Subject: Robot arm for measuring stations beside people

Hello,

We build inspection stations for machine shops and need a six-axis collaborative robot arm for them. It carries an optical roughness gauge to the workpiece while an operator loads parts next to it, without a fence. We expect to take 400 a year. This is a premium product: safety and accuracy come before price.

The arm carries 7 kg, gauge included, with its centre of mass up to 100 mm in front of the tool flange. Reach is 911 mm from the upright base axis to the wrist centre, and the base must swing at least 300 degrees. We need repeatability of 0.05 mm. Beside people the tool moves at up to 500 mm/s. Some stations will be fenced, and there every axis should manage 250 degrees/s.

If the arm pushes against a person it must stop before the force passes 150 N, with two independent safety channels.

The arm works between machine columns, so leaving aside the gauge and its cables it may be no wider than 260 mm. The fixed foot with its plugs has 450 x 450 mm on the bench. Arm, foot and gauge together may weigh 85 kg. Coolant splashes everywhere: IP67.

It must fit these:
- Bench: four M12 threads, 300 mm apart front to back and 320 mm across.
- Tool flange: ISO 9409-1-31.5-4-M5.
- Gauge: 4.6 kg, four M5 threads on a 62 mm circle, two cables of 6 and 3.5 mm that we exchange ourselves.
- Later grippers: 24 V, six inputs, two outputs, three pairs of switched air outlets at 5 bar, and sockets for a camera and a wrist sensor.
- Our separate control cabinet: 200 V servo supply, about 500 W drawn on average.

Please tell us what you propose.

Regards,
Head of station engineering

## Design

## What the load asks of each joint

The worst case for J2 and J3 is the arm stretched level. From J2 the load's centre is 440 + 421 + 80 + 100 = 1,041 mm away, so it asks 7 × 9.81 × 1.041 = 71 N m. The links add an estimated 80 N m, which makes about 150 N m. At J3 the lever is 601 mm: 41 N m, and about 61 N m with the links.

Repeatability of 0.05 mm at the flange, 991 mm from the base axis, is 0.05 / 991 rad, or 10 arcseconds. That rules out backlash in the last gear stage, so every joint gets a strain wave reducer.

The link lengths give the reach: 50 + 440 + √(420² + 35²) = 911 mm.

## Feeling a person, and keeping the arm slim

| Question | Options | Decision |
|---|---|---|
| Contact sensing | Motor current | Loses. At 80 % efficiency, J2 hides about 30 N m in friction. At 0.2 m from the axis that is 150 N, the whole limit |
| | Torque sensor in each joint | Loses. Six sensors to calibrate, and wires across J5 |
| | One six-component sensor under the foot | Chosen. It feels a push on any link and needs no moving wires itself; only the pads where links close do |
| J2 motor | Outside the fork | Loses. Its 92 mm makes a 229 mm arm about 320 mm wide |
| | Across the arm's barrel, inside the fork | Chosen |
| J6 motor | In the wrist, ahead of J5 | Loses. With 74 mm more lever, J5 needs 7 × 9.81 × 0.254 = 17.4 N m, over its 16.6 |
| | In the forearm, by belt and mitre gears | Chosen. The wrist centre stays 80 mm from the flange |

## The foot sensor

Four steel posts of 8 × 8 mm stand on a 175 mm circle. A 150 N push acting 0.5 m above the gauges gives 75 N m. Divided by 175 mm, that puts 429 N on each of two opposite posts: 6.7 MPa, or 32 microstrain. Bending gives 14 at the gauges of the other two. Peak drive torques give an estimated 120 MPa; quenched and tempered 42CrMo4 of this thickness yields at about 500. Fatigue at the posts' corners is still to be calculated.

Each of the eight gauge sites feeds two separate channels. A turned guard closes the sensor over two O-rings.

## Six drives

| Joint | Motor | Ratio | Needed at rest, N m | Rated / peak, N m | Speed, degrees/s |
|---|---|---|---|---|---|
| J1 | 500 W | belt 48:30 × 50 = 80 | none | 89 / 127 | 370 |
| J2 | 750 W | 90, direct | 150 | 165 / 300 | 310 |
| J3 | 400 W | belt 1:1 × 80 | 61 | 72 / 125 | 410 |
| J4 | 130 W | belt 54:45 × 50 = 60 | 13 | 16.6 / 44 | 550 |
| J5 | 130 W | belt 54:45 × 50 = 60 | 13 | 16.6 / 44 | 545 |
| J6 | 130 W | belt 40:45 × 40 = 35.6 | none if centred | 9.4 / 27 | 1,000 |

- **J1** only accelerates. The stretched arm has about 14 kg m², so 89 N m reaches 500 mm/s in under 0.1 s. Its reducer is chosen for the bearing: 580 N m running moment against an estimated 410 at J2's peak torque.
- **J2** turns its reducer at 310 / 6 × 90 = 4,650 rpm, under the 4,800 allowed. A higher ratio would cost speed.
- **J6** can hold 7 kg up to 9.4 / (7 × 9.81) = 137 mm off its axis.

Every motor has a brake and an absolute encoder. Cells in the base keep the encoder counts.

J2, J3 and J5 each have the reducer's crossed roller ring on the left and a ball bearing on the right. The right journals of J2 and J3 are hollow, for the cables. The right lip seals run on hardened steel sleeves that can be renewed, because aluminium journals would wear.

## Pieces and how they are made at 400 a year

The housings need closed, curved shapes with 4.5 mm walls. Milling them from solid wastes most of the block, and die casting needs fourteen sets of dies. Sand casting fits. It asks for 1.2° draft, cored insides and machined seats, and it splits the arm and forearm along a seam.

| Pieces | Material | Process |
|---|---|---|
| Base, shoulder, arm, elbow, forearm and wrist housings, large covers | aluminium A356 | sand cast, machined, painted |
| Mounting plate, socket block, battery lid, cable guides | aluminium 6061-T6 | milled |
| Sensor guard, J2 cap, end ring, head adapter | aluminium 6061-T6 | turned |
| Sensor body, tool flange | 42CrMo4 | turned, milled or drilled |
| Adapter | steel S235 | milled |
| Wrist journal | aluminium 7075-T6 | turned |
| Input shafts | steel C45 | turned, seats ground |
| Wear sleeves | stainless 420 | turned, hardened, ground |
| Cable tubes | acetal | turned |
| Motor plates, connector panel, saddle | steel S235 | laser cut; saddle bent |
| Tool plate, bottom cover, cable brackets | steel DC01 | laser cut; brackets bent |
| Gaskets | NBR | cut from sheet |

Motors, reducers, belts, pulleys, mitre gears, bearings, seals and connectors are bought.

## Wires and air through turning joints

One trunk enters behind the base and rises through a tube in the J1 reducer. It passes the hollow J2 and J3 journals and runs through the J4 tube into the forearm. At J1, J3 and J4 it is left untied in a loop, so that each wire twists by itself. Inside the arm, nothing electric crosses J5 or J6.

A 4 mm hose feeds three valves in the forearm, which serve six outlets. A plate on top carries the tool, camera and wrist-sensor sockets. The gauge's own cables stay outside, on a saddle and guides, so that the customer can exchange them.

## Putting it together and getting back in

1. Pin and bolt the sensor to its plate, fit gauges, board and guard, then the adapter.
2. Join shoulder and base by the J1 reducer, and fit the J1 motor from below.
3. Fit the J2 and J3 motors to the open arm half and bolt it to the shoulder's left cheek.
4. Build wrist, forearm and elbow, and bolt them to the arm's left cheek.
5. Close the right sides of arm and shoulder, and set their support bearings from outside.
6. Thread the trunk, close the forearm's right side, fit the last belt and the covers, and set the arm on the adapter's pins.

Belts are tightened by sliding their motors in slots. There are no jack screws, so the fitter needs a tension gauge.

## Check against the brief

| Target | Verdict |
|---|---|
| 7 kg, centre 100 mm out | J2 to be checked by weighing links and pads: it needs about 150 of 165 N m before pads. The others are met at rest on estimated link masses: J3 61 of 72, J4 and J5 13 of 16.6 |
| Reach 911 mm | Met |
| Base swing 300° | Met, 340° |
| 500 mm/s; 250°/s on every axis | 250°/s met: the slowest axis does 310. 500 mm/s beside people is missed until pads keep the blow under 150 N, and wherever the bare optics lead |
| Repeatability 0.05 mm | To be tested |
| Stop by 150 N, two channels | Missed: the two channels share one 5 V feed and need one each, a blow at 500 mm/s passes 150 N, and a hand pinched between two links is not felt. Independence and force are to be tested |
| Width 260 mm | Met without pads, 229 mm over the plug on the J2 cap. Pads of up to 15 mm a side still fit; whether they give enough is to be tested |
| Foot 450 × 450 mm | Met, 387 × 390 mm with plugs |
| 85 kg | Met on estimate: about 75 kg without pads, which is 8 % over our own budget of 69.3 kg; to be weighed |
| IP67 | To be tested |
| Bench, flange, gauge, gripper services | Met: M12 holes 300 × 320 mm apart; flange with four M5 on 31.5 mm; gauge screws on 62 mm; 24 V, six inputs, two outputs, six air outlets, both sockets. Missed: the gauge's cable bends too tightly with J5 and J6 both at their soft limits |
| 200 V, 500 W | 200 V met; average power to be tested |
| 400 a year, premium price | Processes suit the volume; not costed |

What stays open, and what must change first:

- At 500 mm/s about 1 m out, the stretched arm carries 14 × 0.5² / 2 = 1.75 J. J1's peak torque and a push rising to 150 N take 1.75 / (127 + 75) = 8.7 mm to stop it; a hand, at about 75 N/mm, gives 2 mm. Soft pads on gauge and links must give the other 6.7 mm, plus 0.5 mm for each millisecond before braking. So that the motors can give that torque, the cabinet's stop circuit must have them brake at once, and only later drop the brakes and cut the power. J1 needs 14 × 0.5 / 127 = 55 ms, and the circuit must wait 0.1 s; behind a fence, from 370 degrees/s, J1 needs 0.71 s, and it must wait 1 s. If a joint doesn't slow meanwhile, the controller's two-channel position check must end the wait, so that a failed amplifier can't drive on until it is over. The gauge's optics must stay bare, so where they lead the arm must go slower, at a speed that the force test sets. The customer must say whether that will do.
- A hand pinched between two links makes an internal force that the foot sensor cannot feel. The risk assessment must cover those gaps. Where links close, the pad on the link nearer the base must also sense pressure and trip both channels. That adds wires, though none across J5, and may cost some of J3's fold.
- A 5 V feed for each force channel needs a new layout of the sensor board, whose plug has seven ways, all taken. The sensor's socket has an eighth contact free for it, and the cabinet must supply the second feed.
- The J2, J3, J5 and J6 reducers are cup sets in special flangeless cases. Their maker must confirm the ratings.
- The stops at J1 to J3 are meant for peak torque and weight, but not for a crash at full speed. J2's pin takes (300 + 150) / 0.056 = 8,000 N; whether the cast seats bear such loads is to be worked out. Ahead of the stops the controller's two-channel position check must brake the arm, the sooner the faster it turns. J4 to J6 have controller limits only.
- If only the stretches along the axes of J3 and J4 twist, the wires see over 1,000° per metre, where robot cables are often rated for 360. Even spread over the whole run between ties, J1 gives 170 / 0.315 = 540, J3 178 / 0.335 = 531 and J4 190 / 0.405 = 469. All three need longer free runs, or wires rated for that twist in place of the plain PTFE ones. The trunk is a wearing part. It carries 200 V and the earth wires, so a twist test must then set when it is replaced.
- With the gauge fitted, soft limits must hold J5 to 0–75° and J6 to ±90°. At both extremes together its cable still bends too tightly. The controller must bar those corners, found by trial, which costs some poses; we must ask the customer which ones the stations need.
- Moving J5 by 120° turns the flange by 120 / 40 = 3°, which the controller must correct.

The model below still lacks the pads, their pressure sensing, the separate 5 V feeds and the cure for the trunk's twist. These hold up its release, and so do the tests of force and twist, the sums for the posts' fatigue and the stops' seats, and the proof that the cabinet's stop circuit brakes before it cuts power, and cuts it at once if a joint doesn't slow; the gauge cable's limits need only software, but must be set by then too.

design.py (build123d, millimetres) builds the pieces and their assembly, and ends with product, the parts list, where each made piece names the folder of its shop programs. Its other words: bodies: what moves as one, the first standing still; joins: how the copies of a body hold; joints: a tree, each at 0 in the pose drawn; couples: gears, screws, belts and cables; order: each copy with the way it comes from, and how far; show: about six seconds of the product at work; stands: false if it is held, hung or bolted down; mounted: what a wall, door or bench holds; in_place: wound, tied or threaded where it sits; yearly: how many are made in a year; spec: the ratings, loads, sizes and flows of such a product; drives: what moves each axis; tools: tool points with their payload; unit: two parts of one bought reducer or screw; harnesses: wires and cables with their ends, holds and runs, cut to length; tolerances: datums, sizes and fits that matter, by piece. Part 1 of 5:

FILE: design.py
"""Six-axis collaborative arm, 7 kg at 911 mm, standing on a six-component force sensor."""
import math
from functools import cache
from itertools import count
from typing import NamedTuple

from build123d import *


# ---------------------------------------------------------------- axes
# Each link is built in its own frame: x forward, y to the robot's left, z up.
POSE = (-5, 36, 22, 0, 32, -5)  # J1 to J6, from the upright arm with a level forearm
RANGES = ((-170, 170), (-66, 100), (-178, 46), (-190, 190), (-120, 120), (-360, 360))
PLATE_T = 25  # mounting plate
STACK_H = 127  # force sensor and adapter
BASE_H = 168
RUN_GAP = 1  # between two links
J2_X, J2_Z = 50, 161  # from the middle of the shoulder's underside
ARM_L = 440
ELBOW_UP = 35
FOREARM_L = 420
FLANGE_X = 80

# ---------------------------------------------------------------- outer shapes
WALL = 4.5  # housings
COVER_WALL, COVER_BOSS, SLIM_BOSS = 3.5, (16, 19), (14, 17)
DRAFT = 1.2
# The castings' inside corners are drawn without the foundry's fillets
GASKET, SQUEEZE = 0.8, 0.2  # soft rubber of 1 mm, drawn down to this gap by its screws' torque

FOOT_W, FOOT_T, FOOT_R = 190, 16, 12
BASE_D = (174, 166)  # at the foot, at the rim
REAR_X, REAR_W, REAR_H = -105, 124, 152  # connector box
BATTERY_Y, BATTERY_W, BATTERY_H = 88, 88, 140  # pad of the battery lid

CHEEK_R, FORK_Y, SHOULDER_GAP, COVER_Y = 68, 113.5, 76, 89
CHEEK_LEAN = 25
# rear point, front point, half width and fullness of the shoulder's sections
SHOULDER_ROWS = [((-84, 0), (84, 0), 84, 2), ((-82, 20), (79, 17), 97, 2.15), ((-74, 47), (71, 38), 108, 2.7), ((-60, 80), (71, 60), 113, 3.8),
                 ((-43, 120), (86, 86), FORK_Y, 5.4), ((-27, 157), (100, 109), FORK_Y, 6.6)]
CHEEK_FULL = 7
FORK_FLOOR = [(-100, -14), (-56, 58), (-15, 82), (48, 82), (130, 10)]  # of the shoulder, seen from the side
REAR_PAD, REAR_PAD_TILT, REAR_PAD_W, REAR_PAD_H = (-71.5, 32.6), -58.6, 28, 1.2  # land for the J1 zero mark

BARREL_Y, ARM_SEAM, ARM_GAP = 75, -37, 68
ARM_R, ARM_BACK, FLANK = 50, -14, 35  # half depth, middle line, width of the elliptical flank
COVER_Z = 260  # centre of the arm covers' lower end
ARM_SPINE = ((ARM_BACK, COVER_Z), (0, ARM_L))  # an arc that starts upright
# height, front face and half width of the waist
WAIST_ROWS = [(0, 66, 74), (30, 60, 74), (60, 52, 74), (90, 44, 74), (120, 39, 74), (150, 36, 74), (172, 36, 74.5), (190, 36, 78), (205, 36, 86)]
FLARE = FLANK / ARM_R  # of the flanks toward the fork
ARM_FLOOR = ((-64, 284), (-5, 319))  # two points of the elbow fork's sloping floor
SCOOP_R, SCOOP_Z, SCOOP_TILT = 82, 232, 19  # room for the folded forearm
CHEEK_LANDS = (((-61, 393), (-58, 421), 78), ((-65.5, 345), (-60.3, 398), 72))  # for the J3 zero mark, and its rib: both ends at the seam, and the side

ELBOW_Y, ELBOW_NOSE, ELBOW_SEAM, ELBOW_TILT = 57, 92, -52, 10
ELBOW_BACK = Rot(0, ELBOW_TILT, 0)  # the frame of the elbow cover, whose seam leans forward up to the ridge
ELBOW_SIDE = [(ELBOW_NOSE, 85, 0), (-34, 85, 24), (-73, 24, 75), (-67, -58, 10), (38, -58, 46), (63, -16, 12), (ELBOW_NOSE, -16, 0)]  # x, z, corner radius

FOREARM_END, FOREARM_STEP, FOREARM_KINK = ELBOW_NOSE + RUN_GAP - FOREARM_L, -246, -110
FOREARM_H, NOSE_R = 48.5, 42  # half height, at the seam
FOREARM_SEAM, WRIST_GAP = -25, 37
FOREARM_FACE = {1: 44, -1: -39}  # under the left and the right cover
FOREARM_COVER_H, BELT_FIELD_H = 8.5, 12
WRIST_FLOOR = [(-110, 68), (-68, 10), (-68, -10), (-110, -68)]
WRIST_RIB, WRIST_RIB_T = [(-72, -20), (-48, -20, 2), (-48, -4, 2), (-56, -4, 2), (-56, 16, 2), (-48, 16, 2), (-48, 28, 2), (-72, 28)], 10
RING_D, NOSE_X, CHEEK_ROOM = 70, 46.5, 86
WRIST_DRUM, WRIST_NOSE = ((75, 8), (82, 11)), ((46, 18), (68, 40))  # diameter and place at both ends of each cone

# ---------------------------------------------------------------- kinds of sizes
PITCH = {3: 0.5, 4: 0.7, 5: 0.8, 6: 1, 8: 1.25, 10: 1.5}
TAP_DRILL = {3: 2.5, 4: 3.3, 5: 4.2, 6: 5, 8: 6.8, 10: 8.5}
CLEARANCE = {3: 3.4, 4: 4.5, 5: 5.5, 6: 6.6, 8: 9, 10: 11, 12: 13.5}
FINE_CLEARANCE = {3: 3.2}  # ISO 273
COUNTERBORE = {3: 6, 4: 8, 5: 10, 6: 11, 8: 15, 10: 18, 12: 20}
LEAD_IN = 0.5
PRESS = {6: 0.006, 12: 0.01, 25: 0.012, 50: 0.015, 70: 0.015}  # m5: a shaft in its ball bearings
PIN_PRESS, PIN_PLAY = 0.02, 0.02  # holes reamed under and over a pin's size
PIN_POSITION, HUB_POSITION = 0.03, 0.02  # the zones for the axes of a pair of pin holes, and of a hub's pilot and pin hole
REAMED = 12  # larger fits are bored
MIDDLE = [(0, 0)]
J2, J3, J4 = (J2_X, J2_Z), (0, ARM_L), (0, ELBOW_UP)


def polar(r, angle, about=(0, 0)):
    return about[0] + r * math.cos(math.radians(angle)), about[1] + r * math.sin(math.radians(angle))


def ring(pcd, holes, start=0, about=(0, 0)):
    return [polar(pcd / 2, start + 360 * k / holes, about) for k in range(holes)]


def grid(us, vs, about=(0, 0)):
    return [(about[0] + u, about[1] + v) for u in us for v in vs]


def both(half):
    return -half, half


class Bolts(NamedTuple):
    """Like screws along an axis: their heads bear at seat, and their threads begin at face."""
    m: int
    length: float
    axis: str
    points: list
    seat: float
    face: float
    standard: str = "ISO4762"
    narrow: float = 0  # a counterbore under the usual size, over a hole of the fine series

    @property
    def clearance(self):
        return (FINE_CLEARANCE if self.narrow else CLEARANCE)[self.m]

    @property
    def counterbore(self):
        return self.narrow or COUNTERBORE[self.m]

    @property
    def way(self):
        return 1 if self.face > self.seat else -1

    @property
    def thread_end(self):
        return self.seat + self.way * (self.length + 2 * PITCH[self.m])

    @property
    def drill_end(self):
        return self.thread_end + self.way * 2 * PITCH[self.m]


class Seat(NamedTuple):
    """Round holes from mouth to floor; a fit is H7, with a lead-in."""
    axis: str
    points: list
    d: float
    mouth: float
    floor: float
    fit: bool = False


class Notches(NamedTuple):
    """The seats of a cover's screws, each open toward the edge at its angle."""
    screws: Bolts
    angles: tuple
    width: float
    top: float


class Groove(NamedTuple):
    """The arc in which a joint's stop pin runs. At each end it squeezes a buffer, and then meets metal."""
    axis: str
    about: tuple
    r: float
    angles: tuple
    mouth: float
    way: int
    pin: float
    pin_length: float
    depth: float  # the pin stands out as far
    buffer: float

    @property
    def floor(self):
        return self.mouth + self.way * self.depth

    def pin_seat(self, angle):
        """The pin's hole, in the other link."""
        face = 0 if self.axis == "z" else self.mouth - self.way * RUN_GAP
        return Seat(self.axis, [polar(self.r, angle)], self.pin - PIN_PRESS, face, face - self.way * (self.pin_length - self.depth), True)

    def beyond(self, length):
        """The angles that lie so far past both ends of the pin's free run."""
        more = math.degrees(length / self.r)
        return self.angles[0] - more, self.angles[1] + more

    @property
    def ends(self):
        return self.beyond(self.buffer * BUFFER_GIVE)

    @property
    def buffer_seat(self):
        return Seat(self.axis, [polar(self.r, a, self.about) for a in self.beyond((self.pin + self.buffer) / 2)], self.buffer, self.mouth, self.floor)


class Motor(NamedTuple):
    frame: float
    corners: float  # across the flange's rounded corners
    flange: float
    stator: float  # lengths from the flange face to the ends of stator, brake and encoder
    brake: float
    length: float
    encoder_d: float
    spigot: float
    pcd: float
    holes: int
    m: int
    shaft: float
    reach: float
    tapped: bool = False  # the flange's holes


class Cup(NamedTuple):
    """A full-length strain wave cup set in a flangeless case, whose roller ring lies round the cup's closed end; its input face is z = 0."""
    d: float
    length: float
    flex: float  # diameter and depth of the flexspline
    cup: float
    race: float
    proud: float  # hub beyond the case
    holes: tuple
    m: int
    tapped: bool  # the case's holes
    hub: float
    hub_holes: tuple
    hub_m: int
    shaft: float
    mouth: float  # opening in the input face
    hub_pins: tuple = ()

    @property
    def cam_hub(self):
        return 0.52 * self.length


class Hollow(NamedTuple):
    """Hollow strain wave unit, driven from the hub's side; the hub's face is z = 0."""
    d: float
    flange: float
    pcd: float
    body: float
    seat: float
    length: float
    bore: float
    hub: float
    hub_pcd: float
    m: int
    end: float
    end_pcd: float
    tube_pcd: float
    race: float
    start: float = 0  # angle of the first hole in flange and hub

    @property
    def holes(self):
        return ring(self.pcd, 12, self.start)

    @property
    def hub_holes(self):
        return ring(self.hub_pcd, 12, self.start)


class Belt(NamedTuple):
    """The driven pulley is at the origin, the motor's at x = span."""
    pitch: float
    width: float
    teeth: int
    driven: int
    motor: int

    def radius(self, teeth):
        return teeth * self.pitch / (2 * math.pi)

    @property
    def span(self):
        r1, r2, c = self.radius(self.driven), self.radius(self.motor), self.teeth * self.pitch / 3
        for _ in range(30):
            a = math.asin((r1 - r2) / c)
            c = (self.teeth * self.pitch - r1 * (math.pi + 2 * a) - r2 * (math.pi - 2 * a)) / (2 * math.cos(a))
        return c


# ---------------------------------------------------------------- bought drive parts
# Motors, reducers, ring pulleys and slim seals are built to the robot maker's order, on the trade's usual frame sizes.
AXIS_MOTOR = Motor(60, 78, 7, 60, 82, 100, 40, 50, 70, 4, 5, 11, 25)  # J1
SHOULDER_MOTOR = Motor(80, 102, 7, 52, 74, 92, 40, 70, 90, 4, 5, 14, 25)  # J2
ELBOW_MOTOR = AXIS_MOTOR._replace(stator=54, brake=76, length=94, tapped=True)  # J3
WRIST_MOTOR = Motor(40, 53, 5, 42, 59, 74, 36, 30, 46, 2, 4, 8, 14)  # J4, J5, J6
SPIGOT_H = 2.5
SHAFT_FLAT = {6: 2.5, 8: 3, 11: 4.5, 14: 6}  # from the axis
SHAFT_THREAD = 13  # depth in the end of the J2 motor's shaft
BELT_OUT = {60: 18, 40: 10}  # the belt's middle, from the motor's face
J1_UNIT = Hollow(142, 16, 130, 115, 37, 52, 29, 100, 72, 5, 42, 35.5, 57, 111, 15)  # chosen for its bearing, which J2's peak torque tilts with up to 410 N m
J4_UNIT = Hollow(84, 7, 74, 64, 20, 48.5, 19, 54, 43, 3, 32, 25.5, 43, 60)
INPUT_STUB, HUB_PROUD = 14, 2.5
J2_UNIT = Cup(112, 50, 81.3, 39, 92, 3, tuple(ring(103, 12)), 4, False, 88, tuple(ring(50, 10)), 6, 14, 46)
J3_UNIT = Cup(85, 38, 63.5, 31, 72, 3, tuple(ring(76, 8, 18)), 4, True, 64, tuple(ring(34, 8)), 5, 11, 21)
# By friction alone the J5 hub's screws pass 56 N m and the J6 hub's 44; a dowel in each hub keeps the zero.
WRIST_UNIT = Cup(62, 27.5, 43.2, 23, 50, 2, tuple(ring(56, 6, 30)), 3, True, 42, tuple(ring(31, 4, 45) + ring(31, 2, 90)), 4, 6, 11, (polar(15.5, 180),))  # J5
J6_UNIT = WRIST_UNIT._replace(length=25, cup=20.5, holes=tuple(polar(28, a + b) for a in (0, 180) for b in range(-42, 43, 28)), tapped=False,
                              hub_holes=tuple(ring(32, 8, 22.5)), hub_m=3, hub_pins=(polar(16, 180),))
HUB_PIN = (4, 8)
J1_BELT, J3_BELT = Belt(3, 9, 69, 48, 30), Belt(3, 9, 153, 30, 30)
J4_BELT, J5_BELT, J6_BELT = Belt(2, 6, 93, 54, 45), Belt(2, 6, 242, 54, 45), Belt(2, 6, 164, 40, 45)
TOOTH = {2: (0.254, 0.75, 0.38), 3: (0.381, 1.15, 0.8)}  # land inside the pitch line, tooth depth, back outside it
J1_PULLEY_L, J4_PULLEY_L, PULLEY_PILOT = 12, 21, 3
MITRE_TEETH, MITRE_MODULE, MITRE_BACK, MITRE_HUB, MITRE_SCREW = 20, 0.8, 16, 12, 12.5
BEARINGS = {"6814": (70, 90, 10), "6810": (50, 65, 7), "6805": (25, 37, 7), "6901": (12, 24, 6), "686": (6, 13, 5)}
SEALS = {1: (115, 130, 7), 2: (112, 124, 6), 3: (85, 95, 6), 4: (84, 92, 5), 5: (62, 72, 5), 6: (40, 47, 3)}
RIGHT_SEALS, SEAL_ROOM = {2: (76, 92, 4), 3: (54, 67, 4), 5: (30, 40, 4), 6: (8, 15, 3)}, 5  # between the running gap and the support bearing
# The right seals of J2, J3 and J5 run on hardened, plunge-ground stainless sleeves, which are pressed on their journals and can be renewed.
TRACK_BORES, TRACK_L, TRACK_PRESS = {2: 71, 3: 51, 5: 26}, RUN_GAP + SEAL_ROOM, 0.04
RAMP = math.tan(math.radians(20))  # of the lead-in for a lip or an O-ring
HOUSING = {size: BEARINGS[size][1] - 0.01 for size in ("6901", "686")}  # M7; with both rings pressed, these are bought with more than the normal play
# A support bearing sits against its journal's sleeve. Its outer ring finds its own place in a through bore, and is bedded there in retaining compound.
FLOATING = {size: BEARINGS[size][1] + 0.05 for size in ("6814", "6810", "6805")}
# J1 to J3 meet urethane buffers just past the controller's limits, and then metal; the hardened pins bear peak torque and weight together.
# They stop an arm that is jogged before it is mastered, or sinks on a released brake. At speed the two-channel position check brakes it ahead of the limits.
GROOVE_PLAY, OVERTRAVEL, BUFFER_GIVE, SLEEVE_BORE = 0.6, 2, 0.25, 7.8
TUBE_FLANGE = 3

# ---------------------------------------------------------------- cable holds
SHEET = 1.52
BRACKET_W, BRACKET_H, BRACKET_FOOT, BRACKET_HOLES, BEND_R = 9, 40, 21, (9, 16), 1.5
TIE_SLOT, TIE_BRIDGE = (5, 2.5), 9
CLIP_W, CLIP_T, CLIP_HOLE = 10, 1.2, 12
TRUNK_CLIP = 12.5  # bore
# where each bracket's leg stands, and the way its foot points
BASE_HOLD, SHOULDER_HOLD, ARM_HOLD, ELBOW_HOLD, FOREARM_HOLD = ((-46, 7), 90), ((-6, 54), 180), ((-4, 130), 180), ((-30.5, 26), 100), ((-268, -5.5), -90)
# each clip's middle, and the way its tab points
CHEEK_CLIP, WINDOW_CLIP = ((21, 98), 155), ((-26, 294), 180)


def bracket_holes(hold):
    return [polar(r, hold[1], hold[0]) for r in BRACKET_HOLES]


def clip_screw(clip, face, way):
    return Bolts(4, 6, "y", [polar(CLIP_HOLE, clip[1], clip[0])], face - way * CLIP_T, face)


def stop_arc(joint, pin, sense):
    low, high = RANGES[joint - 1]
    return tuple(sorted(pin + sense * q for q in (low - OVERTRAVEL, high + OVERTRAVEL)))


# ---------------------------------------------------------------- mounting plate and force sensor, from the plate's top
PLATE_X, PLATE_Y = (-195, 165), 195
FLOOR_BOLTS = Bolts(12, 30, "z", grid((-165, 135), both(160)), -13, -PLATE_T)  # they belong to the bench
SENSOR_FLATS, SENSOR_Z = 214, (6, 32)  # eight-sided bottom plate
FEET, FOOT_HALF, FOOT_NECK, FOOT_TIP = (45, 180, 315), 23, (103, 116), 140
NECK_Z, TOE, TOE_Z = 14, 119, 22
TOE_R, TOE_WASHER = 129.5, (10.5, 20, 2)
SENSOR_BOLTS = Bolts(10, 45, "z", [polar(v, a + 90, polar(TOE_R, a)) for a in FEET for v in both(11.5)], TOE_Z + TOE_WASHER[2], 0)
PLATE_THREADS = SENSOR_BOLTS._replace(length=50)  # tapped through
LOCATING_PIN = (6, 16)
TOE_PINS, FOOT_PINS = [polar(TOE_R, a) for a in FEET[::2]], [(60, 84), (-60, -84)]


def pin_holes(points, face, way):
    """A locating pin is pressed into the lower piece, and slips into the upper one."""
    d, length = LOCATING_PIN
    if way < 0:
        return Seat("z", points, d - PIN_PRESS, face, face - length / 2, True)
    return Seat("z", points, d + PIN_PLAY, face, face + length / 2 + 1, True)


SENSOR_STEPS = ((185.9, 44), (183, 79), (160, 88), (136, 91))  # diameter and top of lower ring, posts, top ring, bolt ring
SENSOR_MOUTH, CHAMBER_D, CHAMBER_Z = 100, 167, (36, 72)
# Four posts of 8 x 8 carry the arm. The gauges on a post's two flanks add up to its load, and differ by its bending, which is greatest at its foot:
# 150 N sideways gives 14 microstrain, and 32 more for each 0.5 m of lever; the drives' peak torques give 120 MPa.
POST_W, WINDOW_END, WINDOW_Z, WINDOW_R = 8, 70, (SENSOR_STEPS[0][1], CHAMBER_Z[1]), 4.2
GAUGE_W, GAUGE_AT, GAUGE_Z = 6, (CHAMBER_D + POST_W) / 2, 51.5
BOARD_D, BOARD_T, STANDOFF_H = 90, 1.6, 6
BOARD_Z = CHAMBER_Z[0] + STANDOFF_H
BOARD_PLUG = (36, 13)  # each gauge set's socket, outward and sideways
GAUGE_SITES = [(a, s) for a in range(0, 360, 90) for s in (-1, 1)]  # post and flank
# These sets are fed the other way round. Drift that is common to a channel's eight taps then reads as the posts bending left and right in turn,
# which none of the six loads can cause, and drops out of the sums.
GAUGES_REVERSED = (1, 4, 5, 8)
STANDOFFS = Bolts(3, 7, "z", ring(78, 4, 45), CHAMBER_Z[0] + 1, CHAMBER_Z[0])
BOARD_SCREWS = Bolts(3, 5, "z", STANDOFFS.points, BOARD_Z + BOARD_T, BOARD_Z)
GUARD_D, GUARD_Z, GUARD_FLANGE = 190, (SENSOR_Z[1], 79), (208, 35)  # the flange's diameter and top
GUARD_SCREWS = Bolts(3, 8, "z", ring(200, 12, 225)[:-1], GUARD_FLANGE[1], GUARD_Z[0])  # the socket block stands in the place of the twelfth
# The guard closes the sensor over two O-rings; only the upper one touches the measuring side. Its wider lower bore and the cable hole pass that ring clear
GUARD_BORES, GUARD_STEP_Z, GUARD_RINGS, GUARD_RING_Z, GUARD_GROOVE = (186, 184), 68, ((182, 2.5), (180, 2.5)), (41, 75.5), 3.15
GUARD_ROOTS = [bore + 0.2 for bore, _ in GUARD_RINGS]
SOCKET = (-36, 55)  # y and z of the sensor's socket
GUARD_HOLE, GUARD_NOTCH = (202, 14), 42  # angle and diameter; width
BLOCK_X, BLOCK_W, BLOCK_TOP, BLOCK_BED = (-118, -78), 28, 77, GUARD_D / 2 + 0.2
BLOCK_SCREWS = Bolts(4, 50, "z", grid((-99,), both(9), (0, SOCKET[0])), BLOCK_TOP - 4, SENSOR_Z[1])
BLOCK_SEATS = [Seat("x", [SOCKET], 20, BLOCK_X[0], -105), Seat("x", [SOCKET], 10, -105, BLOCK_X[1] + 1)]
SOCKET_SCREWS = Bolts(3, 10, "x", grid((0,), both(15), SOCKET), BLOCK_X[0] - 3, BLOCK_X[0])
ADAPTER_W, ADAPTER_CORNER, ADAPTER_Z, ADAPTER_BEVEL = 212, 26, 80, 10
SENSOR_TOP, SKIRT_Z, WELL_Z = SENSOR_STEPS[-1][1], 89, 106
ADAPTER_BOLTS = Bolts(8, 25, "z", ring(118, 12, 15), WELL_Z, SENSOR_TOP)
ADAPTER_SEATS = [Seat("z", MIDDLE, 170, ADAPTER_Z, SKIRT_Z), Seat("z", MIDDLE, SENSOR_STEPS[-1][0] + 0.1, SKIRT_Z, SENSOR_TOP, True),
                 Seat("z", MIDDLE, 152, STACK_H, WELL_Z), Seat("z", ring(144, 4), 5, WELL_Z, SKIRT_Z), pin_holes(FOOT_PINS, STACK_H, -1)]  # the bolts' well drains
# An O-ring inside the bolt circle seals the mouth; it lies in a rebate, round the adapter's spigot
MOUTH_RING, MOUTH_REBATE, MOUTH_SPIGOT = (100, 2), (105.6, SENSOR_TOP - 1.5), SENSOR_MOUTH - 0.3
ADAPTER_THREADS = [Bolts(8, 12, "y", grid(both(62), (92,)), s * (ADAPTER_W / 2 + 1), s * ADAPTER_W / 2) for s in both(1)]  # for the transport brackets

# ---------------------------------------------------------------- base, from the top of the sensor stack
FOOT_BOLTS = Bolts(10, 30, "z", grid(both(80), both(80)), FOOT_T - 1, 0)
FOOT_THREADS = FOOT_BOLTS._replace(seat=FOOT_BOLTS.seat + STACK_H, face=STACK_H)
J1_DROP = J1_UNIT.seat - J1_UNIT.flange  # the reducer's flange is sunk in the shoulder, and its skirt is the seal's track
DECK = BASE_H + RUN_GAP - J1_DROP
DECK_T, PLATE_THICK, BELT_TRAVEL = 8, 4.76, 1.5
J1_HUB_SCREWS = Bolts(5, 14, "z", J1_UNIT.hub_holes, DECK - DECK_T, DECK)
J1_PULLEY_SCREWS = Bolts(3, 16, "z", ring(J1_UNIT.end_pcd, 6), DECK - INPUT_STUB - J1_PULLEY_L, DECK - INPUT_STUB)
J1_MOTOR, J1_MOTOR_Z = (J1_BELT.span, 0), 110
PAD_Z = J1_MOTOR_Z + PLATE_THICK
J1_PLATE_HOLES = grid((-14, 6), both(42))
J1_PLATE_SCREWS = Bolts(5, 14, "z", grid((-14, 6), both(42), J1_MOTOR), J1_MOTOR_Z, PAD_Z)
BASE_PAD_Z = 90
BASE_BRACKET_SCREWS = Bolts(3, 6, "z", bracket_holes(BASE_HOLD), BASE_PAD_Z - SHEET, BASE_PAD_Z)
BASE_SEATS = [Seat("z", MIDDLE, SEALS[1][1], BASE_H, BASE_H - SEALS[1][2], True), Seat("z", MIDDLE, 120, BASE_H - SEALS[1][2], DECK + 2),
              Seat("z", MIDDLE, J1_UNIT.hub, DECK + 2, DECK, True), Seat("z", MIDDLE, 46, DECK, DECK - DECK_T - 2),
              Seat("z", MIDDLE, 83, DECK - DECK_T - 2, DECK - DECK_T), pin_holes(FOOT_PINS, 0, 1)]
J1_PIN = 90
J1_GROOVE = Groove("z", (0, 0), 74, stop_arc(1, J1_PIN, 1), BASE_H, -1, 8, 30, 8, 12)
J1_POST = [polar(J1_GROOVE.r, J1_PIN + 180)]  # a second pin in a urethane sleeve stands between the groove's ends
POST_SEATS = [Seat("z", J1_POST, J1_GROOVE.buffer + 1, BASE_H, J1_GROOVE.floor),
              Seat("z", J1_POST, J1_GROOVE.pin - PIN_PRESS, J1_GROOVE.floor, BASE_H - J1_GROOVE.pin_length, True)]
REAR_WALL = 13
REAR_ROOM = ((REAR_X + REAR_WALL, -30), both(REAR_W / 2 - 6), 6)
REAR_THREADS = [Bolts(m, 6, "z", grid((x,), both(53)), REAR_H + 0.01, REAR_H) for m, x in ((6, -86), (4, -76))]  # for the user's cable clamps
BOTTOM_Z, BOTTOM_LAND = 4.5, 9  # the bottom cover lies in a recess
BOTTOM_SCREWS = Bolts(3, 8, "z", [*(polar(87.5, a) for a in range(-119, 120, 34)), *grid((-80,), both(60.5)), *grid((-96.5,), both(24))],
                      BOTTOM_Z - GASKET - SHEET, BOTTOM_Z, "ISO7380")
PANEL_Y, PANEL_Z, PANEL_MID = 58, (18, 148), 83
PANEL_X = REAR_X - GASKET - PLATE_THICK
PANEL_WINDOW = (both(43), (32, 134), 8)
PANEL_SCREWS = Bolts(4, 12, "x", grid(both(51), (25, PANEL_MID, 141)), PANEL_X, REAR_X)
INLET = (8, PANEL_MID)
INLET_CUT, INLET_H = (36, 86), 27  # heavy-duty connector, size 16 B
INLET_SCREWS = Bolts(4, 10, "x", grid(both(16), both(51.5), INLET), PANEL_X - 5, PANEL_X)
EARTH_SCREW = Bolts(4, 6, "x", [(-32, 42)], PANEL_X - 0.8, PANEL_X)
# Inside the panel each earth wire has a terminal of its own, on a brass bar; the paint is masked under it
EARTH_BAR, EARTH_BAR_AT, EARTH_WAYS, EARTH_PITCH = (9, 86, 7), (35, PANEL_MID), 8, 8
BOND_SCREWS = Bolts(4, 12, "x", grid((0,), both(38), EARTH_BAR_AT), REAR_X - GASKET + EARTH_BAR[2] + 0.8, REAR_X - GASKET)
AIR_INLET, UNION_D, UNION_L, UNION_FLATS, UNION_NUT = (-32, 66), 12, 14, 14, 4  # bulkhead union M12 x 1, with a push-in socket at each end
BATTERY_MID, BATTERY_DEEP, BATTERY_CASE, CASE_FLANGE = 78, 68, (64, 62, 20), 3
BATTERY_WINDOW = (both(34), (BATTERY_MID - 33, BATTERY_MID + 33), 5)
LID, LID_T, LID_BEVEL, LID_LEDGE = (84, 112), 5, 2, 20
CASE_Y = BATTERY_Y + GASKET + CASE_FLANGE  # the case's flange lies between two gaskets
LID_Y = CASE_Y + GASKET
LID_SCREWS = Bolts(4, 16, "y", grid(both(35), both(48), (0, BATTERY_MID)), LID_Y + LID_T - 2.5, BATTERY_Y)
CASE_SCREWS = Bolts(3, 10, "y", [(26 * s, BATTERY_MID + 41 * s) for s in both(1)], CASE_Y, BATTERY_Y, "ISO10642")

# ---------------------------------------------------------------- shoulder
J1_TOP, SHOULDER_FLOOR = J1_UNIT.length - J1_DROP, 33
J1_CASE_SCREWS = Bolts(5, 20, "z", J1_UNIT.holes, 5.5, J1_UNIT.flange)
J1_TUBE_SCREWS = Bolts(3, 8, "z", ring(J1_UNIT.tube_pcd, 3), J1_TOP + TUBE_FLANGE, J1_TOP)
J2_HUB_Y, CAP_D, CAP_T, CAP_ROOM = 92, 82, 4.5, 61
CAP_Y = FORK_Y - CAP_T
J2_HUB_SCREWS = Bolts(6, 20, "y", ring(50, 10, 0, J2), J2_HUB_Y + 10, J2_HUB_Y)
CAP_SCREWS = Bolts(4, 10, "y", ring(71, 4, 45, J2), CAP_Y + 2, CAP_Y - GASKET, "ISO7380")
CAP_PLUG = Bolts(4, 6, "y", [polar(20, 90, J2)], FORK_Y, FORK_Y - 0.01, "ISO7380")  # no grease duct behind it, the reducer being greased for life
CHEEK_SCREWS = Bolts(6, 16, "y", [(-28, 30), (27, 29), (-28, 62), (38, 62)], -COVER_Y + 6.5, -SHOULDER_GAP)
CHEEK_DOWELS = [(-43, 46), (45, 45)]
CHEEK_WINDOW, CHEEK_WALL = ((-10, 26), (34, 72), 8), 14
CHEEK_BRACKET_SCREWS = Bolts(3, 6, "y", bracket_holes(SHOULDER_HOLD), -COVER_Y - SHEET, -COVER_Y)
CHEEK_CLIP_SCREW = clip_screw(CHEEK_CLIP, -COVER_Y, 1)
CHEEK_EARTH_SCREW = Bolts(4, 6, "y", [(-14, 86)], -COVER_Y - 0.8, -COVER_Y)
SHOULDER_COVER_SCREWS = Bolts(4, 16, "y", [polar(56, 15, J2), polar(56, 115, J2), (53, 68), (-42, 78)], -COVER_Y - 9, -COVER_Y)
SHOULDER_NOTCHES = Notches(SHOULDER_COVER_SCREWS, (15, 115, -20, 160), 10, -FORK_Y)
LUGS, LUG_D, LUG_Y = grid(both(39), (16,)), 18, 94  # for the transport brackets
LUG_THREADS = [Bolts(8, 10, "y", LUGS, LUG_Y + 1, LUG_Y), Bolts(8, 12, "y", LUGS, -COVER_Y - 1, -COVER_Y)]
SHOULDER_SEATS = [Seat("z", MIDDLE, J1_UNIT.body, J1_UNIT.flange, SHOULDER_FLOOR + 0.5, True), J1_GROOVE.pin_seat(J1_PIN),
                  Seat("y", [J2], SEALS[2][1], SHOULDER_GAP, SHOULDER_GAP + SEALS[2][2], True),
                  Seat("y", [J2], J2_UNIT.d + 3, SHOULDER_GAP + SEALS[2][2], J2_HUB_Y - 2), Seat("y", [J2], J2_UNIT.hub, J2_HUB_Y - 2, J2_HUB_Y, True),
                  Seat("y", [J2], CAP_D + 1, FORK_Y + 1, CAP_SCREWS.face), Seat("y", [J2], CAP_ROOM, CAP_SCREWS.face, J2_HUB_SCREWS.seat),
                  Seat("y", CHEEK_DOWELS, 5 - PIN_PRESS, -SHOULDER_GAP, -SHOULDER_GAP + 5, True)]
J2_PIN = -98
J2_GROOVE = Groove("y", J2, 56, stop_arc(2, J2_PIN, -1), -SHOULDER_GAP, -1, 12, 40, 10, 12)
J2_JOURNAL_END, CHEEK_BOSS = -SHOULDER_GAP - SEAL_ROOM - BEARINGS["6814"][2], 96
CHEEK_SEATS = [Seat("y", [J2], RIGHT_SEALS[2][1], -SHOULDER_GAP, -SHOULDER_GAP - RIGHT_SEALS[2][2], True),
               Seat("y", [J2], FLOATING["6814"], J2_JOURNAL_END, -SHOULDER_GAP, True),
               Seat("y", CHEEK_DOWELS, 5 + PIN_PLAY, -SHOULDER_GAP, -SHOULDER_GAP - 6, True)]

# ---------------------------------------------------------------- upper arm, from J2
J2_UNIT_Y = J2_HUB_Y - J2_UNIT.length
J2_MOTOR_Y = J2_UNIT_Y - 8
J2_CASE_SCREWS = Bolts(4, 45, "y", list(J2_UNIT.holes), J2_UNIT_Y + 38, J2_UNIT_Y)
J2_MOTOR_TURN = 60
J2_MOTOR_SCREWS = Bolts(5, 14, "y", ring(SHOULDER_MOTOR.pcd, 4, J2_MOTOR_TURN + 45), J2_MOTOR_Y - SHOULDER_MOTOR.flange, J2_MOTOR_Y)
J2_END_SCREW = Bolts(5, 20, "y", MIDDLE, J2_UNIT_Y + J2_UNIT.cam_hub, J2_MOTOR_Y + SHOULDER_MOTOR.reach)  # clamps the wave generator on the shaft's end
J3_UNIT_Y, POCKET_Y, POCKET_R = 70, 78, 45.5
J3_BEARING_END = J3_UNIT_Y + BEARINGS["6901"][2]  # the reducer shuts this bearing in
J3_BELT_WAY = -95.5
J3_MOTOR = polar(J3_BELT.span, J3_BELT_WAY, J3)
J3_MOTOR_SEAT = ((J3_MOTOR[0] - 31, J3_MOTOR[0] + 31), (J3_MOTOR[1] - 33, J3_MOTOR[1] + 32), 10)
J3_CASE_SCREWS = Bolts(4, 14, "y", [(x, ARM_L + z) for x, z in J3_UNIT.holes], POCKET_Y, J3_UNIT_Y)
J3_MOTOR_SCREWS = Bolts(5, 20, "y", ring(ELBOW_MOTOR.pcd, 4, 45, J3_MOTOR), POCKET_Y + PLATE_THICK, J3_UNIT_Y)  # their heads lie beside the belt
J3_JOURNAL_END = -ARM_GAP - SEAL_ROOM - BEARINGS["6810"][2]
CABLE_FLOOR = J3_JOURNAL_END  # under the right arm cover
ARM_COVER_TURNS = (-5, 85, 175)
ARM_COVER_HOLES = [*(polar(41.5, a, J3) for a in ARM_COVER_TURNS), *grid(both(41.3), (5,), ARM_SPINE[0]), (ARM_BACK, COVER_Z - 41.5)]
ARM_COVER_SCREWS = {s: Bolts(4, 16, "y", ARM_COVER_HOLES, s * (COVER_Y + 9), s * COVER_Y) for s in (1, -1)}
ARM_NOTCHES = {s: Notches(ARM_COVER_SCREWS[s], (*ARM_COVER_TURNS, 180, 0, -90), 10, s * FORK_Y) for s in (1, -1)}
CHEEK_SWEEP = 68  # the cheeks are faced to this radius, past all that the elbow's bosses sweep
CHEEK_PLUG_AT, CHEEK_PLUG = Pos(0, 0, ARM_L) * Rot(0, -141, 0), Bolts(5, 6, "x", [(74, 0)], 50.4, 50.39, "ISO7380")  # no grease duct behind it
WAIST_SCREWS = Bolts(5, 20, "y", [(33, 111), (29, 201), (-57, 111), (-57, 201)], ARM_SEAM - 10, ARM_SEAM)
BARREL_SCREWS = Bolts(5, 40, "y", [polar(60, a) for a in (-45, -145)], ARM_SEAM - 30, ARM_SEAM)
CROTCH_SCREW = Bolts(5, 50, "y", [(-2, 309)], CABLE_FLOOR + 2, ARM_SEAM)
ARM_DOWELS = [(31, 156), (-59, 156)]
ARM_WINDOW = ((-38, 8), (232, 284), 10)
WINDOW_CLIP_SCREW = clip_screw(WINDOW_CLIP, CABLE_FLOOR, 1)
CHEEK_THREAD = Bolts(4, 5, "y", [(-50, 328)], 0.01 - ARM_GAP, -ARM_GAP)  # for the user's cable clamp
ARM_PAD_Y = 62
ARM_BRACKET_SCREWS = Bolts(3, 6, "y", bracket_holes(ARM_HOLD), ARM_PAD_Y - SHEET, ARM_PAD_Y)
ARM_SEATS = [Seat("y", MIDDLE, J2_UNIT.d, BARREL_Y, J2_UNIT_Y, True), Seat("y", MIDDLE, SHOULDER_MOTOR.spigot, J2_UNIT_Y, J2_MOTOR_Y - 2, True),
             Seat("y", MIDDLE, SHOULDER_MOTOR.corners + 1, J2_MOTOR_Y - 2, J2_MOTOR_Y), Seat("y", [J3], J3_UNIT.d, ARM_GAP, J3_UNIT_Y, True),
             Seat("y", [J3], HOUSING["6901"], J3_UNIT_Y, J3_BEARING_END, True), Seat("y", [J3], J3_UNIT.mouth, J3_BEARING_END, POCKET_Y + 1),
             Seat("y", ARM_DOWELS, 5 - PIN_PRESS, ARM_SEAM, ARM_SEAM + 5, True)]
J3_PIN = 38
J3_GROOVE = Groove("y", J3, 41, stop_arc(3, J3_PIN, -1), -ARM_GAP, -1, 8, 30, 8, 10)
ARM_SIDE_SEATS = [Seat("y", MIDDLE, 60, J2_JOURNAL_END, -66), J2_GROOVE.pin_seat(J2_PIN),
                  Seat("y", [J3], RIGHT_SEALS[3][1], -ARM_GAP, -ARM_GAP - RIGHT_SEALS[3][2], True), Seat("y", [J3], FLOATING["6810"], CABLE_FLOOR, -ARM_GAP, True),
                  Seat("y", ARM_DOWELS, 5 + PIN_PLAY, ARM_SEAM, ARM_SEAM - 6, True)]
J3_SHAFT = ((11, 50, 68.5), (14, 68.5, J3_UNIT_Y), (12 + PRESS[12], J3_UNIT_Y, 82.3), (11, 82.3, 95))  # diameter, from, to along y

# ---------------------------------------------------------------- elbow, from J3
J3_HUB_Y, J3_WEB = J3_UNIT_Y - J3_UNIT.length, 5
J3_HUB_SCREWS = Bolts(5, 12, "y", list(J3_UNIT.hub_holes), J3_HUB_Y - J3_WEB, J3_HUB_Y)
J4_HUB_X, J4_WALL, J4_TURN = ELBOW_NOSE + RUN_GAP - J4_UNIT.seat, 6, -105
J4_HUB_SCREWS = Bolts(3, 12, "x", ring(J4_UNIT.hub_pcd, 12, J4_TURN, J4), J4_HUB_X - J4_WALL, J4_HUB_X)
J4_PULLEY_SCREWS = Bolts(3, 25, "x", ring(J4_UNIT.end_pcd, 6, J4_TURN, J4), J4_HUB_X - INPUT_STUB - J4_PULLEY_L, J4_HUB_X - INPUT_STUB)
J4_MOTOR, J4_MOTOR_X = polar(J4_BELT.span, J4_TURN, J4), 32
PAD_X, BRACKET_PAD_X = J4_MOTOR_X + PLATE_THICK, 35
SMALL_PLATE, SMALL_SLOTS = (21, 32), (10, 27)  # half sizes along the belt and across it
J4_PLATE_SCREWS = Bolts(3, 10, "x", grid(both(SMALL_SLOTS[1]), both(SMALL_SLOTS[0]), J4_MOTOR), J4_MOTOR_X, PAD_X)
ELBOW_BRACKET_SCREWS = Bolts(3, 6, "x", bracket_holes(ELBOW_HOLD), BRACKET_PAD_X - SHEET, BRACKET_PAD_X)
ELBOW_COVER_SCREWS = Bolts(4, 10, "x", grid(both(46), (-57, 53)), ELBOW_SEAM - 4, ELBOW_SEAM)
ELBOW_NOTCHES = Notches(ELBOW_COVER_SCREWS, (180, 180, 0, 0), 10, ELBOW_SEAM - 12)
ELBOW_COVER_Z = (-64, 63)  # cut back from knife edges
SADDLE_Z, SADDLE_T = 83.5, 3.04
SADDLE_SCREWS = Bolts(5, 10, "z", grid((80,), both(42)), SADDLE_Z + SADDLE_T, SADDLE_Z)
ELBOW_PLUG = Bolts(5, 6, "z", [(48, 8)], 84, 83.99, "ISO7380")  # port for the leak test of the closed arm
ELBOW_SEATS = [Seat("y", MIDDLE, SEALS[3][1], ARM_GAP - RUN_GAP, ARM_GAP - RUN_GAP - SEALS[3][2], True),
               Seat("y", MIDDLE, J3_UNIT.d + 3, ARM_GAP - RUN_GAP - SEALS[3][2], J3_HUB_Y + 2), Seat("y", MIDDLE, J3_UNIT.hub, J3_HUB_Y + 2, J3_HUB_Y, True),
               Seat("y", MIDDLE, 43.5, J3_JOURNAL_END, -48), Seat("y", MIDDLE, 43.2, J3_HUB_SCREWS.seat - 2, J3_HUB_SCREWS.seat),
               J3_GROOVE.pin_seat(J3_PIN),
               Seat("x", [J4], SEALS[4][1], ELBOW_NOSE, ELBOW_NOSE - SEALS[4][2], True), Seat("x", [J4], J4_UNIT.d + 2, ELBOW_NOSE - SEALS[4][2], 82),
               Seat("x", [J4], J4_UNIT.body + 3, 82, J4_HUB_X + 2), Seat("x", [J4], J4_UNIT.hub, J4_HUB_X + 2, J4_HUB_X, True),
               Seat("x", [J4], 34, J4_HUB_X, J4_HUB_SCREWS.seat - 2), Seat("x", [J4], 50, J4_HUB_SCREWS.seat - 2, J4_HUB_SCREWS.seat),
               Seat("z", ELBOW_PLUG.points, 11, 86, ELBOW_PLUG.seat)]

# ---------------------------------------------------------------- forearm, from the wrist centre
TONGUE_T, TONGUE_Y, TONGUE_Z, TONGUE_PLAY = 12, -42, 33, 0.3  # the rear wall reaches into the right side
J4_CASE_SCREWS = Bolts(3, 14, "x", ring(J4_UNIT.pcd, 12, J4_TURN), FOREARM_END - J4_UNIT.flange, FOREARM_END)
J4_CASE_END = FOREARM_END + J4_UNIT.length - J4_UNIT.seat
J4_TUBE_SCREWS = Bolts(3, 8, "x", ring(J4_UNIT.tube_pcd, 3, J4_TURN), J4_CASE_END + TUBE_FLANGE, J4_CASE_END)
MOTOR_X = {1: -J5_BELT.span, -1: -J6_BELT.span}
MOTOR_Y = {s: FOREARM_FACE[s] - 6 * s for s in (1, -1)}
MOTOR_RECESS = {s: ((MOTOR_X[s] - 24, MOTOR_X[s] + 24), both(33), 5) for s in (1, -1)}
MOTOR_WINDOW = {s: ((MOTOR_X[s] - 23, MOTOR_X[s] + 23), both(21.5), 5) for s in (1, -1)}
WRIST_PLATE_SCREWS = {s: Bolts(3, 10, "y", grid(both(SMALL_SLOTS[0]), both(SMALL_SLOTS[1]), (MOTOR_X[s], 0)), MOTOR_Y[s] + s * PLATE_THICK, MOTOR_Y[s]) for s in (1, -1)}
J5_UNIT_Y, J5_COLLAR = WRIST_GAP + 1, (68, WRIST_GAP - 2.5)  # diameter and face of the collar that centres the reducer
J5_BEARING_END = J5_UNIT_Y + BEARINGS["686"][2]  # the reducer shuts this bearing in
J5_CASE_SCREWS = Bolts(3, 8, "y", list(WRIST_UNIT.holes), FOREARM_FACE[1] - 3, J5_UNIT_Y)
FOREARM_COVER_HOLES = [*grid((-238, -128), both(39)), *grid((-13,), both(34)), (35, 0)]
FOREARM_COVER_SCREWS = {s: Bolts(3, 10, "y", FOREARM_COVER_HOLES, FOREARM_FACE[s] + 5 * s, FOREARM_FACE[s]) for s in (1, -1)}
SIDE_SCREWS = Bolts(4, 20, "y", grid((-319, -254), both(39)), FOREARM_SEAM - 14, FOREARM_SEAM)
FORK_SCREWS = Bolts(4, 16, "y", grid((-89,), both(22)), FOREARM_SEAM - 9, FOREARM_SEAM)
FOREARM_DOWELS = [(-286, 40), (-80, 0)]
FOREARM_PAD_Y = 32
FOREARM_BRACKET_SCREWS = Bolts(3, 6, "y", bracket_holes(FOREARM_HOLD), FOREARM_PAD_Y - SHEET, FOREARM_PAD_Y)
# The manifold's screws draw it onto seven O-rings on the side of a rail, from which drilled ducts lead up to the ports
VALVE_X, VALVE_Y, VALVE_Z, DUCT_D, DUCT_Z = (-238, -169), (-12, 10), (25, 38), 2.5, 32
VALVE_SCREWS = Bolts(3, 30, "y", grid((-230, -172), (DUCT_Z,)), *VALVE_Y)
AIR_PORTS = Bolts(5, 4, "z", [(-178.5 - 7.5 * k, 24.5 if k % 2 else 15.5) for k in range(7)], 47, 46.99)
DUCTS = [(x, DUCT_Z) for x, _ in AIR_PORTS.points]
PORT_LANDS = [((-229.5, -172.5), (8, 36), 4), ((-243, -231), (14, 26), 2.5)]  # round the ports, and for the J4 zero mark
PORT_RING, PORT_RING_SEAT = (4, 1), 0.75  # bore and cord; depth in the manifold
TOOL_PLATE, TOOL_SEAT_Z, TOOL_DEEP = ((-169, -117), (-14, 40)), 46, 34
TOOL_RECESS, TOOL_WINDOW = ((-169.5, -116.5), (-14.5, 40.5), 3.5), ((-163, -123), (-8, 35), 10)
TOOL_PLATE_Z = TOOL_SEAT_Z + GASKET + SHEET
TOOL_PLATE_SCREWS = Bolts(4, 8, "z", grid((-164, -122), (-9, 35)), TOOL_PLATE_Z, TOOL_SEAT_Z)
TOOL_SOCKETS = {"tool": ((-151, 1), 19, 12), "camera": ((-151, 24), 24, 12), "sensor": ((-130, 24), 13, 8)}  # place, cap, body
GUIDE, GUIDE_GAP, GUIDE_ROUND, GUIDE_FACE = (12, 16, 64), (36, 13.5), 5.5, FOREARM_FACE[-1] - GASKET - BELT_FIELD_H
GUIDE_SCREWS = Bolts(3, 20, "y", grid((-34,), both(24)), GUIDE_FACE - GUIDE[1], GUIDE_FACE)
GUIDE_THREADS = GUIDE_SCREWS._replace(seat=BELT_FIELD_H + GUIDE[1], face=BELT_FIELD_H)
COVER_HOLES = FOREARM_COVER_SCREWS[1]._replace(seat=5 - GASKET, face=0)
FOREARM_NOTCHES = Notches(COVER_HOLES, (-90, 90, -90, 90, -90, 90, 0), 7.5, BELT_FIELD_H)
BELT_ROOM, BELT_ROOM_H = ((-214, 24), both(20), 19), 9  # milled in the covers from their rims, 1.8 clear of shafts and pulleys
FOREARM_SEATS = [Seat("x", MIDDLE, J4_UNIT.body, FOREARM_END, FOREARM_END + TONGUE_T + 1, True), Seat("y", MIDDLE, WRIST_UNIT.d, J5_COLLAR[1], J5_UNIT_Y, True),
                 Seat("y", MIDDLE, HOUSING["686"], J5_UNIT_Y, J5_BEARING_END, True), Seat("y", MIDDLE, 11, J5_BEARING_END, FOREARM_FACE[1] + 1),
                 Seat("y", [(MOTOR_X[-1], 0)], 44, FOREARM_FACE[1], 36), Seat("y", FOREARM_DOWELS, 5 - PIN_PRESS, FOREARM_SEAM, FOREARM_SEAM + 5, True)]

FOREARM_SIDE_SEATS = [Seat("y", MIDDLE, RIGHT_SEALS[5][1], FOREARM_SEAM, FOREARM_SEAM - RIGHT_SEALS[5][2], True),
                      Seat("y", MIDDLE, FLOATING["6805"], FOREARM_FACE[-1], FOREARM_SEAM, True),
                      Seat("y", [(MOTOR_X[1], 0)], 44, FOREARM_FACE[-1], -32), Seat("y", FOREARM_DOWELS, 5 + PIN_PLAY, FOREARM_SEAM, FOREARM_SEAM - 6, True)]

# ---------------------------------------------------------------- wrist
WRIST_Y = (FOREARM_SEAM + RUN_GAP, WRIST_GAP - RUN_GAP)
J5_HUB_Y, J6_UNIT_X = J5_UNIT_Y - WRIST_UNIT.length, 45
J6_HUB_X, J5_SEAL_Y = J6_UNIT_X + J6_UNIT.length, J5_COLLAR[1] - RUN_GAP - SEALS[5][2]
J5_HUB_SCREWS = Bolts(4, 8, "y", list(WRIST_UNIT.hub_holes), J5_HUB_Y - 4, J5_HUB_Y)
JOURNAL_D, JOURNAL_Y, GEAR_ROOM = 58, -18, 40
JOURNAL_SCREWS = Bolts(3, 8, "y", ring(49, 4, 45), JOURNAL_Y - 2.5, JOURNAL_Y)
END_PLAY = 0.1  # of the nose's two bearings, between their seat's floor and the J6 reducer
JOURNAL_BEARINGS, NOSE_BEARINGS = (-24.5, -37), (23, J6_UNIT_X - END_PLAY - BEARINGS["686"][2])  # where each bearing begins
RING_END = FLANGE_X - 6.5  # a tool may reach 6 over the spigot
RING_SCREWS = Bolts(3, 35, "x", [(-v, u) for u, v in J6_UNIT.holes], RING_END - 3, J6_UNIT_X)
WRIST_SEATS = [Seat("y", MIDDLE, SEALS[5][1], WRIST_Y[1], J5_SEAL_Y, True), Seat("y", MIDDLE, WRIST_UNIT.d + 2, J5_SEAL_Y, J5_HUB_Y + 1.5),
               Seat("y", MIDDLE, WRIST_UNIT.hub, J5_HUB_Y + 1.5, J5_HUB_Y, True), Seat("y", MIDDLE, 22, J5_HUB_Y, J5_HUB_SCREWS.seat - 3),
               Seat("y", MIDDLE, JOURNAL_D + 0.5, WRIST_Y[0], JOURNAL_Y), Seat("y", MIDDLE, GEAR_ROOM, JOURNAL_Y, J5_HUB_SCREWS.seat, True),
               Seat("x", MIDDLE, WRIST_UNIT.d, NOSE_X, J6_UNIT_X, True), Seat("x", MIDDLE, HOUSING["686"], J6_UNIT_X, NOSE_BEARINGS[0], True),
               Seat("x", MIDDLE, 11, NOSE_BEARINGS[0], 17), Seat("y", WRIST_UNIT.hub_pins, HUB_PIN[0] - PIN_PRESS, J5_HUB_Y, J5_HUB_SCREWS.seat - 0.5, True)]
# Grease goes in at the drum's plug, crosses the mitre gears, and leaves by a slanted duct that passes the bearings to the nose's plug.
# A lip seal on the cross shaft's hardened collar keeps it from the J6 belt.
WRIST_PLUG, WRIST_PLUG_TURN = Bolts(5, 6, "x", [(3, 0)], WRIST_DRUM[0][0] / 2, WRIST_DRUM[0][0] / 2 - 0.01, "ISO7380"), -60
NOSE_PLUG, NOSE_PLUG_FACE = Bolts(4, 6, "z", [(38, 0)], 30.5, 30.49, "ISO7380"), 9
WRIST_DUCT = Seat("x", WRIST_PLUG.points, TAP_DRILL[5], WRIST_PLUG.face, GEAR_ROOM / 2 - 1)
BYPASS_Z, BYPASS_TURN = 12, 30
NOSE_DUCT = Seat("z", NOSE_PLUG.points, TAP_DRILL[4], NOSE_PLUG.face, BYPASS_Z + 0.3)
BYPASS_AT, BYPASS = Pos(*NOSE_PLUG.points[0], BYPASS_Z) * Rot(0, 0, BYPASS_TURN), Seat("x", MIDDLE, 3.5, 10, -28)  # the J6 reducer shuts its outer end
J5_SHAFT = ((6 + PRESS[6], 26, 36.5), (8, 36.5, J5_UNIT_Y), (6 + PRESS[6], J5_UNIT_Y, 51.5))
J6_CROSS_SHAFT = ((6 + PRESS[6], -46.5, -19.5), (RIGHT_SEALS[6][0], -19.5, -MITRE_BACK), (6, -MITRE_BACK, -7))
J6_SHAFT = ((6 + PRESS[6], 7, 28), (8, 28, NOSE_BEARINGS[1]), (6 + PRESS[6], NOSE_BEARINGS[1], 57))
# ISO 9409-1-31.5-4-M5
FLANGE_D, FLANGE_PCD, HUB_PILOT = 40, 31.5, 14
FLANGE_SPIGOT = FLANGE_D - 0.02  # the middle of h8
FLANGE_SCREWS = Bolts(3, 10, "x", [(-v, u) for u, v in J6_UNIT.hub_holes], FLANGE_X - 4, J6_HUB_X, narrow=5.8)
FLANGE_DOWEL = [polar(FLANGE_PCD / 2, 90)]
FLANGE_SEATS = [Seat("x", MIDDLE, 20, FLANGE_X, FLANGE_X - 4, True), Seat("x", FLANGE_DOWEL, 5, FLANGE_X, FLANGE_X - 5, True),
                Seat("x", [(-v, u) for u, v in J6_UNIT.hub_pins], HUB_PIN[0] - PIN_PRESS, J6_HUB_X, J6_HUB_X + HUB_PIN[1] / 2, True)]
TOOL_SCREWS = Bolts(5, 20, "x", ring(FLANGE_PCD, 4, 45), FLANGE_X + 13, FLANGE_X)

HEAD_X, NECK_D, NECK_FLANGE = 136, 46, (74, 7)
HEAD_SCREWS = Bolts(5, 14, "x", ring(62, 4), HEAD_X - NECK_FLANGE[1], HEAD_X)
HEAD_W, HEAD_L, HEAD_BAND, HEAD_H, HEAD_TIP = 228, 220, (32, 52), 84, 186
SADDLE_W, SADDLE_L, SADDLE_H, SADDLE_BEND, SADDLE_CORNER, SADDLE_SLOT = 22, 107, 30, 3, 4, 3.5


# ---------------------------------------------------------------- features
ADD, CUT, KEEP = Mode.ADD, Mode.SUBTRACT, Mode.INTERSECT
FAR = 600
LEAN = math.tan(math.radians(DRAFT))


def station(axis, at):
    """The sketch plane across an axis: (y, z) across x, (x, z) across y, (x, y) across z."""
    return {"x": Plane.YZ.offset(at), "y": Plane.XZ.offset(-at), "z": Plane.XY.offset(at)}[axis]


def point(axis, p, at):
    return station(axis, at).from_local_coords(tuple(p))


def along(axis, way=1):
    return point(axis, (0, 0), way)


def facing(axis, p, at, way=1, turn=0):
    """The place of a part whose own z runs along an axis."""
    return Plane(point(axis, p, at), x_dir=point(axis, polar(1, turn), 0), z_dir=along(axis, way)).location


def rods(axis, points, d, a, b, mode=ADD):
    add([Solid.make_cylinder(d / 2, abs(b - a), Plane(facing(axis, p, min(a, b), 1, 7))) for p in points], mode=mode, clean=False)


def bores(axis, points, d, a, b):
    rods(axis, points, d, a, b, CUT)


def cones(axis, points, d_a, d_b, a, b, mode=ADD):
    add([Solid.make_cone(d_a / 2, d_b / 2, abs(b - a), Plane(facing(axis, p, a, math.copysign(1, b - a), 7))) for p in points], mode=mode, clean=False)


def block(x, y, z, mode=ADD):
    add(Solid.make_box(*(abs(b - a) for a, b in (x, y, z)), Plane((min(x), min(y), min(z)))), mode=mode, clean=False)


def slab(axis, sketch, a, b, mode=ADD, taper=0):
    face = (station(axis, a) * sketch).face()
    way = along(axis, math.copysign(1, b - a))
    extrude(face if face.normal_at().dot(way) > 0 else -face, amount=abs(b - a), dir=way, taper=taper, mode=mode, clean=False)


def between(axis, a, b):
    block(*((a, b) if k == axis else (-FAR, FAR) for k in "xyz"), KEEP)


def rounded(corners):
    """A closed outline through (u, v) or (u, v, corner radius)."""
    with BuildSketch() as outline:
        with BuildLine():
            Polyline(*(c[:2] for c in corners), close=True)
        make_face()
        for u, v, r in (c for c in corners if len(c) > 2 and c[2]):
            fillet(outline.vertices().sort_by_distance((u, v, 0))[0], r)
    return outline.sketch


def window(u, v, r=0):
    return rounded([(u[0], v[0], r), (u[1], v[0], r), (u[1], v[1], r), (u[0], v[1], r)])


def turned(profile, mode=ADD, axis="z"):
    """A solid of revolution through (diameter, place along the axis)."""
    outline = Wire.make_polygon([point(axis, (d / 2, 0), at) for d, at in profile])
    revolve(Face(outline), Axis((0, 0, 0), along(axis)), mode=mode)


def stepped(axis, points, profile):
    """Holes through (diameter, place along the axis)."""
    corners = [(0, profile[0][1]), *profile, (0, profile[-1][1])]
    hole = Solid.revolve(Face(Wire.make_polygon([(d / 2, 0, at) for d, at in corners])), 360, Axis.Z)
    return [facing(axis, p, 0, 1, 7) * hole for p in points]


def tapped(*sets):
    holes = []
    for b in sets:
        core = TAP_DRILL[b.m]
        holes += stepped(b.axis, b.points, [(b.m, b.face - b.way * 0.01), (b.m, b.thread_end), (core, b.thread_end), (core, b.drill_end)])
    add(holes, mode=CUT, clean=False)


def cleared(*sets, sunk=0):
    """Clearance holes, with counterbores of that depth."""
    holes = []
    for b in sets:
        d, head = b.clearance, b.counterbore
        mouth = [(head, b.seat - b.way * sunk), (head, b.seat), (d, b.seat)] if sunk else [(d, b.seat - b.way * 0.01)]
        holes += stepped(b.axis, b.points, [*mouth, (d, b.face + b.way * 0.01)])
    add(holes, mode=CUT, clean=False)


def notch_outlines(n):
    outlines = []
    for at, angle in zip(n.screws.points, n.angles):
        with BuildSketch() as outline:
            with Locations(polar(n.width, angle, at)):
                SlotCenterToCenter(2 * n.width, n.width, rotation=angle)
        outlines.append(outline.sketch)
    return outlines


def notched(n):
    for outline in notch_outlines(n):
        slab(n.screws.axis, outline, n.screws.seat, n.top - n.screws.way, CUT)
    cleared(n.screws)
